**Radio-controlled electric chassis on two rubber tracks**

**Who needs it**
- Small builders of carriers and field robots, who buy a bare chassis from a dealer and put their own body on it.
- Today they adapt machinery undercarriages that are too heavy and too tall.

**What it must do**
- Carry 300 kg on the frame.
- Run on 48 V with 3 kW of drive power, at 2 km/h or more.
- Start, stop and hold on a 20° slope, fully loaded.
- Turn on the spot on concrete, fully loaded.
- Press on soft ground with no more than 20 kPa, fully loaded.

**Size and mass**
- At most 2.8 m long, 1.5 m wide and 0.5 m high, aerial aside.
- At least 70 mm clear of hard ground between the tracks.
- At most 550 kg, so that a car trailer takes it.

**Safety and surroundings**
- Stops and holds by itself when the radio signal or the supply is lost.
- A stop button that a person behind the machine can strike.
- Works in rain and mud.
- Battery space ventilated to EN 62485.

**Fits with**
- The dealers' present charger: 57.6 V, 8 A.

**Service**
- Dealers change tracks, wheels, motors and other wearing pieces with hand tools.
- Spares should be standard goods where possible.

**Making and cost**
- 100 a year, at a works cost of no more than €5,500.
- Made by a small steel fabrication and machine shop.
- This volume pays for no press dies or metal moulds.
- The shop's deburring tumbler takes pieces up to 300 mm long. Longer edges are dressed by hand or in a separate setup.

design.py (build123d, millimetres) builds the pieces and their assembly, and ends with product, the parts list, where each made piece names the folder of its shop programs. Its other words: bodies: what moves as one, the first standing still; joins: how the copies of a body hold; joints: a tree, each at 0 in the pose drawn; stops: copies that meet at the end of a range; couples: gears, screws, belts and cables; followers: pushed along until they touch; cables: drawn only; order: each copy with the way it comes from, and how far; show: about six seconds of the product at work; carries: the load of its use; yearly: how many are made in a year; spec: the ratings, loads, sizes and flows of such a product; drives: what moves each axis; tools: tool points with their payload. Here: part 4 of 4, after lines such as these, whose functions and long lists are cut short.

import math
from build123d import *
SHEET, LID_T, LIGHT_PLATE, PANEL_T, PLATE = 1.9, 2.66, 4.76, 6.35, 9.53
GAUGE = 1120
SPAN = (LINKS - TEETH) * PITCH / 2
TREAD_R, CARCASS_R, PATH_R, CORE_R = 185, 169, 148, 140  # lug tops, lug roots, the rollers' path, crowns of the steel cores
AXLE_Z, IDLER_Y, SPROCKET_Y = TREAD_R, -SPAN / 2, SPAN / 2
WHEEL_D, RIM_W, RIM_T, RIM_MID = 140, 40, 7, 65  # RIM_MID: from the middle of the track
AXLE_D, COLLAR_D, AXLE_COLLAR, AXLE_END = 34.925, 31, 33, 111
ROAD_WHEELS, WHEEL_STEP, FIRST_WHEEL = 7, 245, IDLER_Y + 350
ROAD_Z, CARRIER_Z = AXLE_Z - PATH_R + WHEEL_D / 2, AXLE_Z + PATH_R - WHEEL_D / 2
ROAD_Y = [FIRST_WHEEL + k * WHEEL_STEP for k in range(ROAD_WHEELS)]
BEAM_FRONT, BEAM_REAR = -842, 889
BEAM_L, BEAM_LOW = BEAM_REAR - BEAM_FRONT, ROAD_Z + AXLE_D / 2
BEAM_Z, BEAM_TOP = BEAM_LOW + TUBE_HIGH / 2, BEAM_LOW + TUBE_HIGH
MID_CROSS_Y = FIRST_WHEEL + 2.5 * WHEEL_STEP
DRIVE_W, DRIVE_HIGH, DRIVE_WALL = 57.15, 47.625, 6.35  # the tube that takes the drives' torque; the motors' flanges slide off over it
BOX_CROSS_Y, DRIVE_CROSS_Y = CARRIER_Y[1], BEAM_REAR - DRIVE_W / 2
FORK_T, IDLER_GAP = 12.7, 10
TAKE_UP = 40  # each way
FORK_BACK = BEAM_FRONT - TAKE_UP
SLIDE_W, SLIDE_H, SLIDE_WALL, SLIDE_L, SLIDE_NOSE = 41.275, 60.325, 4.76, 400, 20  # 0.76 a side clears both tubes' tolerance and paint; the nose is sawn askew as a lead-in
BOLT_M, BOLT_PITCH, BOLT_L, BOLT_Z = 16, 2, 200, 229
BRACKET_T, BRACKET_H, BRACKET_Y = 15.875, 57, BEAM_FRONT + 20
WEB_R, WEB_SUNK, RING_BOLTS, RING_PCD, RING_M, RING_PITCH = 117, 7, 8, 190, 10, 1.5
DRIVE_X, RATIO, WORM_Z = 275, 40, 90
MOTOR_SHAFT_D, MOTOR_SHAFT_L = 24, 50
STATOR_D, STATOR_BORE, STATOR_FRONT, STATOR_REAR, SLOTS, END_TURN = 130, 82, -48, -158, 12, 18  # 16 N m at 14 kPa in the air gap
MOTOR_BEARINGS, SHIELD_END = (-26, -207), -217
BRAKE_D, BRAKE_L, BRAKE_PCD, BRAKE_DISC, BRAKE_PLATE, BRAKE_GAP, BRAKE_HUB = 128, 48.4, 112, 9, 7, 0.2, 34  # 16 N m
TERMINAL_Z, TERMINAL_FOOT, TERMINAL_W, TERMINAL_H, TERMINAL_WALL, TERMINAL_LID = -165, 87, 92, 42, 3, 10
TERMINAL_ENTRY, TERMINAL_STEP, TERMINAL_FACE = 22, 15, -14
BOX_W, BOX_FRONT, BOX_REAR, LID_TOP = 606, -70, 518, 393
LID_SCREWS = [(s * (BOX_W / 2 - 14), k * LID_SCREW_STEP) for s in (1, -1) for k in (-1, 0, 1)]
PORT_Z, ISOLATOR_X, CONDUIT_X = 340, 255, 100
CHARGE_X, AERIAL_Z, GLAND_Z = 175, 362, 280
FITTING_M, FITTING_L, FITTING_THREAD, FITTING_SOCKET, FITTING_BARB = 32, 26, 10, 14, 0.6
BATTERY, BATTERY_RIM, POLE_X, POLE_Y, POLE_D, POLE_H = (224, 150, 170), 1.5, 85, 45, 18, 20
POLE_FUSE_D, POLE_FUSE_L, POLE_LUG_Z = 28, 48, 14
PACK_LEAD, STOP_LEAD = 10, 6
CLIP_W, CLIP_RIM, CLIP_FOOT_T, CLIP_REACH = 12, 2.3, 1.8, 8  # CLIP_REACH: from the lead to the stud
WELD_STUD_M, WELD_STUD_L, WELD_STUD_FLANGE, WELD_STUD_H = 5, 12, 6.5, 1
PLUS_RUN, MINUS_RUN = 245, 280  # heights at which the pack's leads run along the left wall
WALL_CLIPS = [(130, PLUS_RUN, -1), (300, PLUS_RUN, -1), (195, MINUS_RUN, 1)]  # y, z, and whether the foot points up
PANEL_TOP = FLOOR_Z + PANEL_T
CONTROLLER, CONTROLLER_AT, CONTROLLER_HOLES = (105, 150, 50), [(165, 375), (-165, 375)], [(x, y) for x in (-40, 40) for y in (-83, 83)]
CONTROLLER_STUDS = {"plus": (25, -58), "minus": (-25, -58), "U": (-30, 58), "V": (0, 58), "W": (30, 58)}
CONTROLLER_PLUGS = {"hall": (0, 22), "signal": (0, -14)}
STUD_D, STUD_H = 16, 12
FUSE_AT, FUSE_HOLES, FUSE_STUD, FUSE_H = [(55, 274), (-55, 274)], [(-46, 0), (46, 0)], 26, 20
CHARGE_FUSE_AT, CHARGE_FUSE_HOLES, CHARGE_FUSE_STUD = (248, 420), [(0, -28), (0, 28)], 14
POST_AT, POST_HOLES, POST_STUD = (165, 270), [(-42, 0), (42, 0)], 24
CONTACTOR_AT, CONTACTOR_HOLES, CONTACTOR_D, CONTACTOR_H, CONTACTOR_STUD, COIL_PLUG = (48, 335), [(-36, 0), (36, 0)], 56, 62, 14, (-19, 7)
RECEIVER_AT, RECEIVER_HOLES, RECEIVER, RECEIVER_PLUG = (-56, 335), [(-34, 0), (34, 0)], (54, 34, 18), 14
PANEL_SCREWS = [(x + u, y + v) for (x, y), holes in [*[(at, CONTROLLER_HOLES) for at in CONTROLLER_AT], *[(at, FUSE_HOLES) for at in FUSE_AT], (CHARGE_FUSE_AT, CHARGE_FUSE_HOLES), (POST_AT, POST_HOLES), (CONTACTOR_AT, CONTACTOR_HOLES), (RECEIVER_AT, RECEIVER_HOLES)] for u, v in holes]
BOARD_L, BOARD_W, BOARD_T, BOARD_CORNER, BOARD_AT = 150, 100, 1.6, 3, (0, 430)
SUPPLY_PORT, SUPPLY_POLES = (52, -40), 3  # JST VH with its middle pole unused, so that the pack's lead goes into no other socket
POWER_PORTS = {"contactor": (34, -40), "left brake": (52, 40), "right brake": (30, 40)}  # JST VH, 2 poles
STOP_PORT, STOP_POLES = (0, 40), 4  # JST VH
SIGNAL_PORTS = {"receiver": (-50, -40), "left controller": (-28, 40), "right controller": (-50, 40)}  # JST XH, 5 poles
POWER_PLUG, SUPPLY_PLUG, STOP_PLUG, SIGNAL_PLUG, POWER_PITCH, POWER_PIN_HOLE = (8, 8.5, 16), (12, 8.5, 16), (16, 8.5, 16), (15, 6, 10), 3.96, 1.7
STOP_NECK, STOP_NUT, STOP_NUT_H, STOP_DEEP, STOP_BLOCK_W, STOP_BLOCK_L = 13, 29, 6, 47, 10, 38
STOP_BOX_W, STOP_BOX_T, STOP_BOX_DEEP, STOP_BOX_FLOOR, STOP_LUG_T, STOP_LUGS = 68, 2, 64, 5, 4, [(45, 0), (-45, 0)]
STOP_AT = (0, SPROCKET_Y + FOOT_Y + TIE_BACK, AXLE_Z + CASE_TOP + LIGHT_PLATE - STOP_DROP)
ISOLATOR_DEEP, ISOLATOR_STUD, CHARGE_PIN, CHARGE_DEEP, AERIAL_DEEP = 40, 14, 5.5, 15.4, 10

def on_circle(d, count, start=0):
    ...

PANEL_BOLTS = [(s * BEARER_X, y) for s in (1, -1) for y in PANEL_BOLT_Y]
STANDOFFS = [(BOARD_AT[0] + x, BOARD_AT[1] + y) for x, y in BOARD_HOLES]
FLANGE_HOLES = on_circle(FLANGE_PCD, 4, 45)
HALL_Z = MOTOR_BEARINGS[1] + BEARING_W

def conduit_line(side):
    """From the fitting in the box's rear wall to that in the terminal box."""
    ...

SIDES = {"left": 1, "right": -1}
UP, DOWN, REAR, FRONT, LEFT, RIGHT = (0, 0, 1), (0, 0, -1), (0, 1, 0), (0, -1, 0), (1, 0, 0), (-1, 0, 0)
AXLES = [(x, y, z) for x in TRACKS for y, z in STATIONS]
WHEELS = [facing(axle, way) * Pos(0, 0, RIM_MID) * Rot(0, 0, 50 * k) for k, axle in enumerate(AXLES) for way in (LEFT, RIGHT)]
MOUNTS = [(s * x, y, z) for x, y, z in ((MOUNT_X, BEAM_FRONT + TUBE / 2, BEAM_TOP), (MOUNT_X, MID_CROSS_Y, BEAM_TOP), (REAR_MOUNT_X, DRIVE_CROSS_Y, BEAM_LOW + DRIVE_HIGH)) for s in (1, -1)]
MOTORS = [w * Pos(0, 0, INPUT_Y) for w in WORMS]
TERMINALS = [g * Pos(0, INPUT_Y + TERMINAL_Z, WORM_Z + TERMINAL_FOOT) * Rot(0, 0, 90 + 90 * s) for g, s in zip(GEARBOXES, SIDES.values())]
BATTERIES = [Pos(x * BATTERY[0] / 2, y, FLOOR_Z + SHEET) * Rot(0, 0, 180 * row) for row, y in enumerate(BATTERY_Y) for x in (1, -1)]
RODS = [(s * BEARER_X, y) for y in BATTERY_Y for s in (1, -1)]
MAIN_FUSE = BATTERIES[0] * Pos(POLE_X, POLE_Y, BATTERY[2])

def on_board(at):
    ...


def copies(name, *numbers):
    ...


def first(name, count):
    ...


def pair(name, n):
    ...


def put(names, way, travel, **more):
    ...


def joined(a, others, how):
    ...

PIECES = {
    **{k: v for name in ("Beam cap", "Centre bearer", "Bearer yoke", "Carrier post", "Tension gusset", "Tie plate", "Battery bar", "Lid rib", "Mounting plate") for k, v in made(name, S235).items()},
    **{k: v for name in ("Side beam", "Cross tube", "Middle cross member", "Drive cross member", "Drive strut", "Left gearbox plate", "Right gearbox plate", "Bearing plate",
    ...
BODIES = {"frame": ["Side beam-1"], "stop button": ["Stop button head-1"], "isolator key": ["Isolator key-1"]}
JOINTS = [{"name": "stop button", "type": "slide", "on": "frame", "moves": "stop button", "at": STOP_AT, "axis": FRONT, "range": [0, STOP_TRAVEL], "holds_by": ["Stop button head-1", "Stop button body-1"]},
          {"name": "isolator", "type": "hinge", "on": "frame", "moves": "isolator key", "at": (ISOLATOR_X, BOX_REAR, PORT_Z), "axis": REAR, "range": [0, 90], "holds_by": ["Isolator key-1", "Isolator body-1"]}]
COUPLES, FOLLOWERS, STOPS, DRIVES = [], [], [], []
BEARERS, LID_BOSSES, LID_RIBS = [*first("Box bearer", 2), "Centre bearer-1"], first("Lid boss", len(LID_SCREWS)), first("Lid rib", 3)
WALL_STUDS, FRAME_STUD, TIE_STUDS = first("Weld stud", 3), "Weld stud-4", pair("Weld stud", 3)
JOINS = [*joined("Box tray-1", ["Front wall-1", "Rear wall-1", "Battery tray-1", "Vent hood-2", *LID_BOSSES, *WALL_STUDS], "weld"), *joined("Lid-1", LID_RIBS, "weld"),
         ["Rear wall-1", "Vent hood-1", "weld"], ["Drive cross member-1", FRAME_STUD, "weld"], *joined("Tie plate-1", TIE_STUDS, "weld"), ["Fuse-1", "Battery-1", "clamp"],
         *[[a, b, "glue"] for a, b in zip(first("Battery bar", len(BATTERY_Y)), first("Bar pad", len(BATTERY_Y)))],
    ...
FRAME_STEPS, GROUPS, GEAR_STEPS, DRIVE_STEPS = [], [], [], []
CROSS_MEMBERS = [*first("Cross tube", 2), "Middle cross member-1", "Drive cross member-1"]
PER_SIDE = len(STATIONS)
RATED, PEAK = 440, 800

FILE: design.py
for n, (side, s) in enumerate(SIDES.items(), 1):
    x, out, inward = s * GAUGE / 2, (s, 0, 0), (-s, 0, 0)
    one = lambda *names: [f"{name}-{n}" for name in names]
    two = lambda *names: [copy for name in names for copy in pair(name, n)]
    four = lambda name: copies(name, *range(4 * n - 3, 4 * n + 1))
    axles = copies("Roller axle", *range(PER_SIDE * (n - 1) + 1, PER_SIDE * n + 1))
    hangers = [copies("Axle hanger", *range(k * ROAD_WHEELS + 1, (k + 1) * ROAD_WHEELS + 1)) for k in (2 * n - 2, 2 * n - 1)]
    plates = [f"{side.capitalize()} gearbox plate-1", f"Bearing plate-{n}"]
    ring_bolts = copies("Sprocket bolt", *range(RING_BOLTS * (n - 1) + 1, RING_BOLTS * n + 1))
    idler_bearings, idler_ends = len(WHEELS) + n, len(AXLES) + n

    # The frame and the forks are MIG welded.
    JOINS += joined(f"Side beam-{n}", CROSS_MEMBERS + hangers[0] + hangers[1] + one("Beam cap", "Tension bracket") + two("Carrier post", "Tension gusset"), "weld")
    JOINS += [[a, b, "weld"] for row in hangers for a, b in zip(row, axles)]  # on the hangers' inner faces, away from the journals
    JOINS += [[a, b, "weld"] for a, b in zip(two("Carrier post"), axles[ROAD_WHEELS:])] + joined(f"Tension bracket-{n}", two("Tension gusset"), "weld")
    JOINS += joined("Drive cross member-1", plates, "weld") + joined(f"Drive strut-{n}", plates, "weld") + joined(f"Fork plate-{n}", one("Fork slide") + two("Fork arm"), "weld")
    JOINS += joined(f"Idler-{n}", pair("Bearing outer ring", idler_bearings), "press")
    FRAME_STEPS += [put(one("Beam cap"), REAR, 30), put(hangers[0], LEFT, 30), put(axles[:ROAD_WHEELS], RIGHT, 150), put(hangers[1], RIGHT, 95),
                    put(two("Carrier post") + one("Tension bracket"), UP, 70), put(axles[ROAD_WHEELS:] + two("Tension gusset"), UP, 70),
                    {"group": f"{side} drive bracket", "steps": [{"put": plates[:1]}, put(one("Drive strut"), out, 30), put(plates[1:], out, 30)]}, put([f"@{side} drive bracket"], REAR, 60)]

    gearbox = one("Gearbox housing", "Hollow shaft", "Worm wheel", "Worm", "Worm nose bearing inner ring", "Worm nose bearing outer ring", "Worm tail bearing inner ring", "Worm tail bearing outer ring",
                  "Worm circlip", "Input seal", "Worm end cap", "Breather") + two("Gearbox cover", "Output seal", "Taper bearing cup", "Taper bearing cone")
    motor = one("Motor frame", "Motor end shield", "Motor stator", "Motor winding", "Motor rotor", "Motor magnets", "Hall sensor board", "Brake coil", "Brake armature", "Brake disc", "Motor fan", "Motor cowl",
                "Motor eye", "Terminal box", "Motor terminals", "Terminal box lid", "Rating plate") + two("Motor bearing inner ring", "Motor bearing outer ring")
    BODIES[f"{side} sprocket"] = (one("Sprocket", "Sprocket hub", "Drive shaft", "Bearing unit inner ring", "Hollow shaft", "Worm wheel", "Gearbox key", "Sprocket key")
                                  + two("Shaft cap", "Cap screw", "Taper bearing cone") + ring_bolts)
    BODIES[f"{side} rotor"] = one("Motor rotor", "Motor magnets", "Brake disc", "Motor fan", "Worm", "Worm nose bearing inner ring", "Worm tail bearing inner ring") + two("Motor bearing inner ring")
    BODIES[f"{side} fork"] = (one("Fork slide", "Fork plate", "Idler axle", "Idler spacer", "Idler collar", "Idler sleeve") + two("Fork arm") + pair("Bearing inner ring", idler_bearings)
                              + [copy for name in ("Axle washer", "Axle nut") for copy in pair(name, idler_ends)])
    BODIES[f"{side} idler"] = one("Idler") + pair("Bearing outer ring", idler_bearings)
    BODIES[f"{side} tension bolt"] = one("Tension bolt")
    # The tensioner's forward end is that of its working travel: without the track the bolt screws on, and the fork pulls out of the beam
    turns, unscrewed = (360 * mm / BOLT_PITCH for mm in (TAKE_UP, round(BRACKET_Y + BRACKET_T - FORK_BACK) + BOLT_PITCH))
    JOINTS += [
        {"name": f"{side} sprocket", "type": "hinge", "on": "frame", "moves": f"{side} sprocket", "at": (x, SPROCKET_Y, AXLE_Z), "axis": LEFT},
        {"name": f"{side} rotor", "type": "hinge", "on": "frame", "moves": f"{side} rotor", "at": (s * DRIVE_X, SPROCKET_Y, AXLE_Z + WORM_Z), "axis": REAR},
        {"name": f"{side} tension bolt", "type": "screw", "on": "frame", "moves": f"{side} tension bolt", "at": (x, BRACKET_Y, BOLT_Z), "axis": FRONT, "pitch": BOLT_PITCH, "range": [-unscrewed, turns], "holds_by": one("Jam nut", "Tension bolt"),
         "comes_out": True},
        {"name": f"{side} fork", "type": "slide", "on": "frame", "moves": f"{side} fork", "at": (x, BEAM_FRONT, BEAM_Z), "axis": FRONT, "range": [-TAKE_UP, TAKE_UP]},
        {"name": f"{side} idler", "type": "hinge", "on": f"{side} fork", "moves": f"{side} idler", "at": (x, IDLER_Y, AXLE_Z), "axis": LEFT},
    ]
    COUPLES += [{"follows": f"{side} rotor", "drive": f"{side} sprocket", "ratio": -RATIO, "between": one("Worm", "Worm wheel"), "unit": True},
                {"follows": f"{side} idler", "drive": f"{side} sprocket", "between": one("Idler", "Sprocket"), "belt": f"Track-{n}"}]
    FOLLOWERS += [{"joint": f"{side} fork", "between": one("Fork plate", "Tension bolt"), "pushed": True}]  # the bolt pushes the fork out against the track's pull
    STOPS += [{"joint": f"{side} fork", "at": -TAKE_UP, "between": one("Fork plate", "Side beam")}]
    DRIVES += [{"joint": f"{side} sprocket", "by": one("Motor stator", "Motor rotor"), "rated": RATED, "peak": PEAK, "speed": 225, "brake": True}]

    for k in range(2 * PER_SIDE):
        w, station = 2 * PER_SIDE * (n - 1) + k + 1, k // 2
        kind = f"road wheel {station + 1}" if station < ROAD_WHEELS else f"carrier {station - ROAD_WHEELS + 1}"
        way, back = (LEFT, RIGHT) if k % 2 == 0 else (RIGHT, LEFT)
        name = f"{side} {kind} {'outer' if way == out else 'inner'}"
        BODIES[name] = [f"Road wheel-{w}", *pair("Bearing outer ring", w)]
        JOINTS.append({"name": name, "type": "hinge", "on": "frame", "moves": name, "at": tuple(WHEELS[w - 1].position), "axis": LEFT})
        COUPLES.append({"follows": name, "drive": f"{side} sprocket", "between": [f"Road wheel-{w}", f"Sprocket-{n}"], "belt": f"Track-{n}"})
        JOINS += joined(f"Road wheel-{w}", pair("Bearing outer ring", w), "press")
        GROUPS.append({"group": f"wheel {w}", "steps": [{"put": [f"Road wheel-{w}"]}, put([f"Bearing outer ring-{2 * w - 1}", f"Bearing inner ring-{2 * w - 1}"], back, 30), put([f"Wheel spacer-{w}"], way, 45),
                                                        put([f"Bearing outer ring-{2 * w}", f"Bearing inner ring-{2 * w}"], way, 35)]})

    a, b = (pair(name, idler_bearings) for name in ("Bearing outer ring", "Bearing inner ring"))
    GROUPS += [
        {"group": f"{side} idler", "steps": [{"put": one("Idler")}, put([a[1], b[1]], RIGHT, 30), put(one("Idler spacer"), LEFT, 60), put([a[0], b[0]], LEFT, 30)]},
        {"group": f"{side} fork", "steps": [{"put": one("Fork plate")}, put(one("Fork slide"), REAR, 30), put(two("Fork arm"), FRONT, 30),
                                            {"put": one("Idler collar"), "path": [(-20 * s, 0, 0), (0, 0, 70)]}, {"put": [f"@{side} idler"], "path": [(-s * IDLER_GAP / 2, 0, 0), (0, -200, 0)]},
                                            put(one("Idler sleeve"), inward, 30), put(one("Idler axle"), out, 160), *[put([pair(name, idler_ends)[j]], way, 40) for name in ("Axle washer", "Axle nut") for j, way in enumerate((LEFT, RIGHT))]]},
        {"group": f"{side} sprocket", "steps": [{"put": one("Sprocket hub")}, put(one("Sprocket"), out, 60), put(ring_bolts, out, 30)]},
        {"group": f"{side} shaft", "steps": [{"put": one("Drive shaft")}, put(one("Gearbox key"), REAR, 20)]},
    ]
    GEAR_STEPS += [put([f"@{side} fork"], FRONT, SLIDE_L), put(one("Jam nut"), UP, 60), put(one("Tension bolt"), REAR, BOLT_L)]
    DRIVE_STEPS += [{"put": gearbox, "path": [(-10 * s, 0, 0), (0, 0, 260)]}, put(four("Gearbox bolt"), out, 40), put([f"@{side} shaft"], out, 400),
                    put(one("Bearing unit housing", "Bearing unit outer ring", "Bearing unit inner ring"), out, 170), put(four("Bearing unit washer"), inward, 20), put(four("Bearing unit bolt"), inward, 50), put(four("Bearing unit nut"), out, 30),
                    put(one("Sprocket key"), REAR, 20), put([f"@{side} sprocket"], out, 90), *[put([pair(name, n)[j]], way, 55) for name in ("Shaft cap", "Cap screw") for j, way in enumerate((out, inward))],
                    put(one("Shaft guard"), inward, 60),
                    {"put": motor, "path": [(0, -MOTOR_SHAFT_L - 2, 0), (0, 0, 260)]}, put([f"Conduit fitting-{n + 2}"], inward, 30),
                    *[{"put": [bolt], "path": [(0, -28, 0), (-u, 0, max(v, 0))]} for bolt, (u, v) in zip(four("Motor bolt"), FLANGE_HOLES)]]

WHEEL_STEPS = [put([f"{name}{w}" for w in range(start, len(WHEELS) + 1, 2)], way, 80) for name in ("@wheel ", "Axle washer-", "Axle nut-") for start, way in ((1, LEFT), (2, RIGHT))]
BOX_STEPS = [
    {"group": "box", "steps": [{"put": ["Box tray-1"]}, put(LID_BOSSES, UP, 25), put(["Battery tray-1"], UP, 260), put(WALL_STUDS, RIGHT, 20), put(["Front wall-1"], FRONT, 40), put(["Rear wall-1"], REAR, 40),
                               put(["Vent hood-1"], REAR, 30), put(["Vent hood-2"], RIGHT, 30)]},
    {"group": "lid", "steps": [{"put": ["Lid-1"]}, put(LID_RIBS, DOWN, 20)]},
    {"group": "board", "steps": [{"put": ["Control board-1"]}, put(first("Power socket", len(POWER_PORTS)) + first("Power plug", len(POWER_PORTS)), UP, 20), put(first("Signal socket", len(SIGNAL_PORTS)) + first("Signal plug", len(SIGNAL_PORTS)), UP, 20),
                                 put(["Supply socket-1", "Supply plug-1"], UP, 20), put(["Stop socket-1", "Stop plug-1"], UP, 20)]},
    {"group": "panel", "steps": [{"put": ["Electrics panel-1"]}, put([*first("Motor controller", 2), *first("Controller fuse", 2), "Charge fuse-1", "Minus bar-1", "Contactor-1", "Receiver-1"], UP, 30), put(first("Panel screw", len(PANEL_SCREWS)), UP, 80),
                                 put(first("Standoff", len(STANDOFFS)), UP, 20), put(["@board"], UP, 80), put(first("Board screw", len(STANDOFFS)), UP, 30)]},
    put(["@box"], UP, 100), *[{"put": first(name, len(WALL_CLIPS)), "path": [(-50, 0, 0), (0, 0, 200)]} for name in ("Pack lead clip", "Stud nut")],
    {"put": ["Battery liner-1"], "in_place": "wound"},  # a strip of tape laid round, drawn as a ring
    put(["@panel"], UP, 260), put(first("Panel bolt", len(PANEL_BOLTS)), UP, 260), put(first("Battery rod", len(RODS)), UP, 260), *[put(first(name, len(RODS)), UP, 260) for name in ("Rod washer", "Rod nut")],
    {"put": ["Isolator body-1"], "path": [(0, -45, 0), (-60, 0, 0), (0, 0, 120)]}, {"put": ["Charging socket-1"], "path": [(0, -45, 0), (0, 0, 120)]},
    put(["Isolator nut-1", "Charging socket nut-1", "Aerial-1", "Cable gland-2", *first("Conduit fitting", 2)], REAR, 25), put(["Charging socket cap-1"], REAR, 15),
    put(["Isolator key-1"], REAR, 25, turn={"at": (ISOLATOR_X, BOX_REAR, PORT_Z), "axis": REAR, "angle": 90}),
    put(["Aerial nut-1", "Gland nut-1", *first("Fitting nut", 2)], FRONT, 30),
    {"put": ["Left conduit-1", "Right conduit-1"], "in_place": "threaded"},  # each is slid over its leads, bent, and pushed into the claws of its two fittings
    *[{"put": [battery], "path": [(0, 30, 0), (0, 0, 260)]} for battery in pair("Battery", 1)], *[put([battery], UP, 260) for battery in pair("Battery", 2)],
    *[{"group": f"bar {k}", "steps": [{"put": [f"Battery bar-{k}"]}, put([f"Bar pad-{k}"], DOWN, 20)]} for k in (1, 2)], put(["@bar 1"], UP, 80), put(["@bar 2"], UP, 80),
    put(first("Bar nut", len(RODS)), UP, 60), put(["Fuse-1"], UP, 60),
    put(["Lid gasket-1"], UP, 40), put(["@lid"], UP, 40), put(first("Lid screw", len(LID_SCREWS)), UP, 30), put(["Transmitter-1"], UP, 40),
]
ORDER = [{"put": ["Side beam-1"]}, put(CROSS_MEMBERS, RIGHT, 50), put(["Side beam-2"], RIGHT, 60), put(BEARERS, UP, 40), put(["Bearer yoke-1"], DOWN, 60), put([FRAME_STUD, *first("Mounting plate", len(MOUNTS))], UP, 20),
         *FRAME_STEPS, *GROUPS, *WHEEL_STEPS, *GEAR_STEPS, *DRIVE_STEPS,
         {"group": "tie", "steps": [{"put": ["Tie plate-1"]}, put(TIE_STUDS, FRONT, 20), put(["Stop button body-1", "Stop button head-1"], REAR, 30),
                                    *[put([f"{name}-1"], FRONT, 60) for name in ("Stop button nut", "Stop button contacts", "Stop box", "Cable gland")], put(pair("Stud nut", 3), FRONT, 20)]},
         put(["@tie"], UP, 160), put(first("Tie bolt", 2), UP, 30), put(["Stop lead clip-1"], UP, 20), put(["Stud nut-4"], UP, 20),
         {"put": first("Track", 2), "in_place": "wound"},  # an endless loop, laid on the sprocket and levered over the idler with the fork drawn back
         *BOX_STEPS]

# Rails
#   48 V pack: four 12 V 60 Ah batteries in series, 72 A at rated load and 130 A peak, in 25 mm2: plus pole with the 150 A fuse on it, isolator, contactor; minus pole, minus bar.
#     Both leads leave the pack sideways, clear of its bars, and are clipped to the left wall. Every pole and stud has a boot.
#   48 V drive: from the contactor through a 70 A fuse to each controller, and back to the minus bar; 36 A and 65 A peak, in 10 mm2.
#   48 V control: from the contactor's input and the minus bar to the control board, which has a 3 A fuse; 1.6 A, in 1.5 mm2, on the only three-pole plug.
#   48 V safe: the control rail after the stop button's first contact; it feeds the contactor's coil (0.24 A) and both brakes (0.62 A each).
#   5 V: the board's step-down converter, 0.1 A, for its microcontroller, its watchdog and the receiver.
#   Charging: up to 57.6 V and 8 A, in 2.5 mm2, from the socket through its own 10 A fuse to the isolator's input; it works with the isolator off.
# Drivers and inputs
#   Each motor: its 100 A controller, limited to 65 A, by three 10 mm2 silicone phase leads in the conduit; its fan sits on the rotor.
#   Each motor's Hall sensors and winding thermistor: that controller's Hall input, 5 V and temperature input, by a screened seven-core lead in the conduit. A hot motor's current is cut back.
#   Each brake, and the contactor: a MOSFET on the board, on the safe rail, by a two-core lead; an 82 V clamp at the drain drops each coil quickly, and without current the brakes hold.
#   Each controller: speed, direction, enable and fault, by a five-core lead from the board.
#   Stop button: two normally closed contacts, by a four-core lead to the board. One opens the safe rail, the other the receiver's link line.
#   Receiver: a five-core lead to the board, and coax to the aerial. Its link line clears the watchdog, which drops contactor, brakes and both enables without the microcontroller.
# The leads' crimped lugs, and the ties that bind the thin leads to the thick ones, are left out

FEED_LEAD, PHASE_LEAD, CHARGE_LEAD, WIRE, TWO_CORE, FIVE_CORE, SEVEN_CORE, COAX = 7, 7, 3.5, 2.6, 4, 4.6, 5, 2.8
BEND, BUNDLE_D = 3.4, 14  # bend radius in diameters; the circle on which the leads lie in a conduit
RED, BLACK, GREY = "red plastic", "black plastic", "grey plastic"
MINUS_Z, PLUS_Z, SIGNAL_Z = (PANEL_TOP + z for z in (88, 106, 76))  # heights at which the leads cross the panel


def route(d, *corners):
    """Points and headings of a lead that runs straight between corners, and is bent round each."""
    corners = [Vector(c) for c in corners]
    ways = [(b - a).normalized() for a, b in zip(corners, corners[1:])]
    points = [(corners[0], ways[0])]
    for corner, u, v in zip(corners[1:], ways, ways[1:]):
        reach = BEND * d * math.tan(math.radians(u.get_angle(v)) / 2)
        points += [(corner - u * reach, u), (corner + v * reach, v)]
    return points + [(corners[-1], ways[-1])]


def cable(d, finish, points):
    return {"d": d, "finish": finish, "through": [["frame", tuple(point), tuple(way)] for point, way in points]}


def lead(d, finish, *corners):
    return cable(d, finish, route(d, *corners))


def over(point, z):
    return Vector(point.X, point.Y, z)


def hop(d, finish, start, end, z, *via):
    """Up from one terminal, across at height z, and down on another."""
    return lead(d, finish, start, over(start, z), *[(x, y, z) for x, y in via], over(end, z), end)


def stud(at, high, u=0, v=0):
    return Vector(at[0] + u, at[1] + v, PANEL_TOP + high + STUD_H)


def beside(top, way):
    """Where a thin lead's lug leaves a stud."""
    return top + Vector(way) * STUD_D / 2 - (0, 0, STUD_H / 2)


def board_plug(name):
    at, size = (POWER_PORTS[name], POWER_PLUG) if name in POWER_PORTS else (SIGNAL_PORTS[name], SIGNAL_PLUG)
    return on_board(at).position + (0, 0, size[2])


def pole(battery, sign, way):
    return (BATTERIES[battery - 1] * Pos(sign * POLE_X, POLE_Y, BATTERY[2] + POLE_LUG_Z)).position + Vector(way) * POLE_D / 2


def to_wall(d, finish, start, z, end, *via):
    """Up from a terminal on the panel, across, and square into a fitting in the rear wall."""
    return lead(d, finish, start, over(start, z), *[(x, y, z) for x, y in via], end - (0, 5 * d + 8, 0), end)


def to_socket(finish, pin, z, *corners):
    """On along the panel at height z, and up the rear wall to a pin of the charging socket."""
    x, y = CHARGE_X + pin * CHARGE_PIN, BOX_REAR - CHARGE_DEEP
    return lead(CHARGE_LEAD, finish, *corners, (corners[-1][0], y - 22, z), (x, y - 22, z), (x, y - 22, PORT_Z), (x, y, PORT_Z))


MINUS = [stud(POST_AT, FUSE_H, k * POST_STUD) for k in (1, 0, -1)]
CONTACTOR_IN, CONTACTOR_OUT = (stud(CONTACTOR_AT, CONTACTOR_H, 0, v) for v in (CONTACTOR_STUD, -CONTACTOR_STUD))
ISOLATOR_IN, ISOLATOR_OUT = (Vector(ISOLATOR_X + u, BOX_REAR - ISOLATOR_DEEP - STUD_H, PORT_Z) for u in (ISOLATOR_STUD, -ISOLATOR_STUD))
PACK_PLUS, PACK_MINUS, WALL_RUN = (MAIN_FUSE * Pos(POLE_FUSE_L, 0, POLE_LUG_Z)).position, pole(3, -1, LEFT), BOX_W / 2 - SHEET - WELD_STUD_H - CLIP_RIM - PACK_LEAD / 2
SUPPLY_PLUS, SUPPLY_MINUS, AISLE = beside(CONTACTOR_IN, REAR), beside(MINUS[2], RIGHT), 297
BOARD_PLUS, BOARD_MINUS = (on_board(SUPPLY_PORT).position + (u, 0, SUPPLY_PLUG[2]) for u in (-POWER_PITCH, POWER_PITCH))
CHARGE_TAP, CHARGE_MINUS = ISOLATOR_IN + (0, STUD_H / 2, -7), beside(MINUS[0], LEFT)
CHARGE_IN, CHARGE_OUT = (stud(CHARGE_FUSE_AT, FUSE_H, 0, v) for v in (-CHARGE_FUSE_STUD, CHARGE_FUSE_STUD))
STOP_PLUG_TOP, STOP_RUN = on_board(STOP_PORT).position + (0, 0, STOP_PLUG[2]), BEAM_LOW + DRIVE_HIGH + WELD_STUD_H + CLIP_RIM + STOP_LEAD / 2

CABLES = [
    lead(PACK_LEAD, BLACK, pole(1, -1, RIGHT), pole(2, 1, LEFT)),
    lead(PACK_LEAD, BLACK, pole(2, -1, REAR), pole(4, 1, FRONT)),
    lead(PACK_LEAD, BLACK, pole(4, -1, LEFT), pole(3, 1, RIGHT)),
    lead(PACK_LEAD, RED, PACK_PLUS, (WALL_RUN, PACK_PLUS.Y, PACK_PLUS.Z), (WALL_RUN, PACK_PLUS.Y, PLUS_RUN), (WALL_RUN, 350, PLUS_RUN), ISOLATOR_IN - (0, 50, 0), ISOLATOR_IN),
    lead(PACK_LEAD, BLACK, PACK_MINUS, (WALL_RUN, PACK_MINUS.Y, PACK_MINUS.Z), (WALL_RUN, PACK_MINUS.Y, MINUS_RUN), (WALL_RUN, MINUS[0].Y, MINUS_RUN), over(MINUS[0], MINUS_RUN), MINUS[0]),
    to_wall(PACK_LEAD, RED, CONTACTOR_IN, PORT_Z, ISOLATOR_OUT),
    lead(WIRE, RED, SUPPLY_PLUS, over(BOARD_PLUS, SUPPLY_PLUS.Z), BOARD_PLUS),
    lead(WIRE, BLACK, SUPPLY_MINUS, (102, SUPPLY_MINUS.Y, SUPPLY_MINUS.Z), (102, BOARD_MINUS.Y, SUPPLY_MINUS.Z + 22), over(BOARD_MINUS, SUPPLY_MINUS.Z + 22), BOARD_MINUS),
    hop(TWO_CORE, GREY, board_plug("contactor"), stud(CONTACTOR_AT, CONTACTOR_H, *COIL_PLUG), PLUS_Z - 12),
    hop(FIVE_CORE, GREY, board_plug("receiver"), stud(RECEIVER_AT, RECEIVER[2], RECEIVER_PLUG), SIGNAL_Z - 20),
    to_wall(COAX, BLACK, stud(RECEIVER_AT, RECEIVER[2], -RECEIVER_PLUG), AERIAL_Z, Vector(0, BOX_REAR - AERIAL_DEEP, AERIAL_Z)),
    lead(STOP_LEAD, BLACK, STOP_PLUG_TOP, over(STOP_PLUG_TOP, GLAND_Z), (0, BOX_REAR + 60, GLAND_Z), (0, DRIVE_CROSS_Y - 70, STOP_RUN), (0, DRIVE_CROSS_Y + 70, STOP_RUN),
         Vector(STOP_AT) - (0, STOP_BOX_DEEP + 65, 0), Vector(STOP_AT) - (0, STOP_DEEP, 0)),
    lead(CHARGE_LEAD, RED, CHARGE_TAP, over(CHARGE_TAP, SIGNAL_Z), over(CHARGE_IN, SIGNAL_Z), CHARGE_IN),
    to_socket(RED, 1, CHARGE_OUT.Z + 25, CHARGE_OUT, (CHARGE_OUT.X, CHARGE_OUT.Y, CHARGE_OUT.Z + 25)),
    to_socket(BLACK, -1, CHARGE_MINUS.Z, CHARGE_MINUS, (227, CHARGE_MINUS.Y, CHARGE_MINUS.Z)),
]

for (side, s), at, fuse, terminals, motor in zip(SIDES.items(), CONTROLLER_AT, FUSE_AT, TERMINALS, MOTORS):
    taps = {name: stud(at, CONTROLLER[2], *place) for name, place in {**CONTROLLER_STUDS, **CONTROLLER_PLUGS}.items()}
    CABLES += [
        hop(FEED_LEAD, RED, CONTACTOR_OUT + (4 * s, 0, 0), stud(fuse, FUSE_H, -s * FUSE_STUD), PLUS_Z),
        hop(FEED_LEAD, RED, stud(fuse, FUSE_H, s * FUSE_STUD), taps["plus"], PLUS_Z),
        hop(FEED_LEAD, BLACK, MINUS[1 if s > 0 else 2], taps["minus"], MINUS_Z, *[(100, AISLE), (-140, AISLE)][:2 * (s < 0)]),
        hop(FIVE_CORE, GREY, board_plug(f"{side} controller"), taps["signal"], SIGNAL_Z + 4, (s * 100, at[1] + 10)),
    ]
    line = conduit_line(s)
    near, middle, far = sorted(("U", "V", "W"), key=lambda name: abs(taps[name].X))
    # From each source through the conduit to its terminal; the angle is its place in the bundle, from the outer side upward.
    for d, finish, source, z, angle, terminal in ((PHASE_LEAD, "blue plastic", taps[far], PLUS_Z + 18, 18, 2), (PHASE_LEAD, "green plastic", taps[middle], PLUS_Z, -54, 1), (PHASE_LEAD, "yellow plastic", taps[near], SIGNAL_Z + 8, -126, -1),
                                                  (SEVEN_CORE, GREY, taps["hall"], PLUS_Z + 26, 162, -2), (TWO_CORE, GREY, board_plug(f"{side} brake"), PORT_Z + BUNDLE_D / 2, 90, 0)):
        u, v = on_circle(BUNDLE_D, 1, angle)[0]
        inside = [(line @ (k / 8) + (line % (k / 8)).cross(Vector(UP)).normalized() * s * u + (0, 0, v), line % (k / 8)) for k in range(9)]
        mouth, end = inside[0][0] - (0, FITTING_L, 0), terminals * Pos(TERMINAL_FACE, s * terminal * TERMINAL_STEP, TERMINAL_ENTRY)
        CABLES.append(cable(d, finish, route(d, source, over(source, z), mouth - (0, 5 * d + 8, 0), mouth) + inside + [(inside[-1][0] + (s * (FITTING_L - FITTING_SOCKET + 6), 0, 0), Vector(s, 0, 0)), (end.position, Vector(s, 0, 0))]))
    # Inside the motor: from the terminals down to the winding, the Hall board and the brake.
    for d, finish, z, rest in (*[(3.5, colour, TERMINAL_Z + 4 * k - 2, [(STATOR_D / 2 - 5, TERMINAL_Z + 4 * k - 2)]) for k, colour in enumerate(("blue plastic", "green plastic", "yellow plastic"), -1)],
                               (3, GREY, HALL_Z + BOARD_T + 1.5, [(STATOR_BORE / 2 + 6, HALL_Z + BOARD_T + 1.5)]),
                               (3, BLACK, HALL_Z - 1, [(BRAKE_D / 2 + 10.5, HALL_Z - 1), (BRAKE_D / 2 + 10.5, SHIELD_END - 32), (BRAKE_D / 2, SHIELD_END - 32)])):
        CABLES.append(lead(d, finish, *[(motor * Pos(s * x, y, w)).position for x, y, w in ((TERMINAL_FACE, TERMINAL_FOOT + 12, z), (0, TERMINAL_FOOT + 12, z), *[(0, y, w) for y, w in rest])]))

PAYLOAD = 300  # kg on the cross members
KERB, SKID, IDLER_PULL = 3700, 2590, 11000  # N: half the weight of 750 kg laden on one wheel, and its side force in a turn there; both runs of a track, reversing at peak torque

product = {
    "name": "Electric rubber track chassis",
    "yearly": 100,
    "pieces": PIECES,
    "bodies": BODIES,
    "joins": JOINS,
    "joints": JOINTS,
    "stops": STOPS,
    "couples": COUPLES,
    "followers": FOLLOWERS,
    "drives": DRIVES,
    "tools": [{"on": "Middle cross member-1", "at": (0, MID_CROSS_Y, BEAM_TOP), "payload_kg": PAYLOAD}],
    "carries": [{"on": ["Cross tube-1", "Middle cross member-1", "Drive cross member-1"], "newtons": 10 * PAYLOAD}],
    "cables": CABLES,
    "order": ORDER,
    "show": [{"move": {"left sprocket": left, "right sprocket": right}, "seconds": 1.6, "steady": True} for left, right in ((360, 360), (540, 420), (360, 600), (0, 240))],
    "spec": {"grams": 495000, "volts": 48, "watts": 3000, "size": [SPAN + 2 * TREAD_R, GAUGE + 2 * AXLE_END, None],  # the mass is an estimate
             "loads": [{"joint": "left sprocket", "newton_metres": PEAK}, {"on": "Idler-1", "newtons": IDLER_PULL, "way": REAR},
                       {"on": "Road wheel-7", "newtons": SKID, "way": LEFT, "at": (GAUGE / 2 + RIM_MID, ROAD_Y[3], ROAD_Z - WHEEL_D / 2)},
                       *[{"on": copy, "newtons": KERB, "way": UP} for copy in ("Idler-1", "Road wheel-7", "Sprocket-1")]]},
}
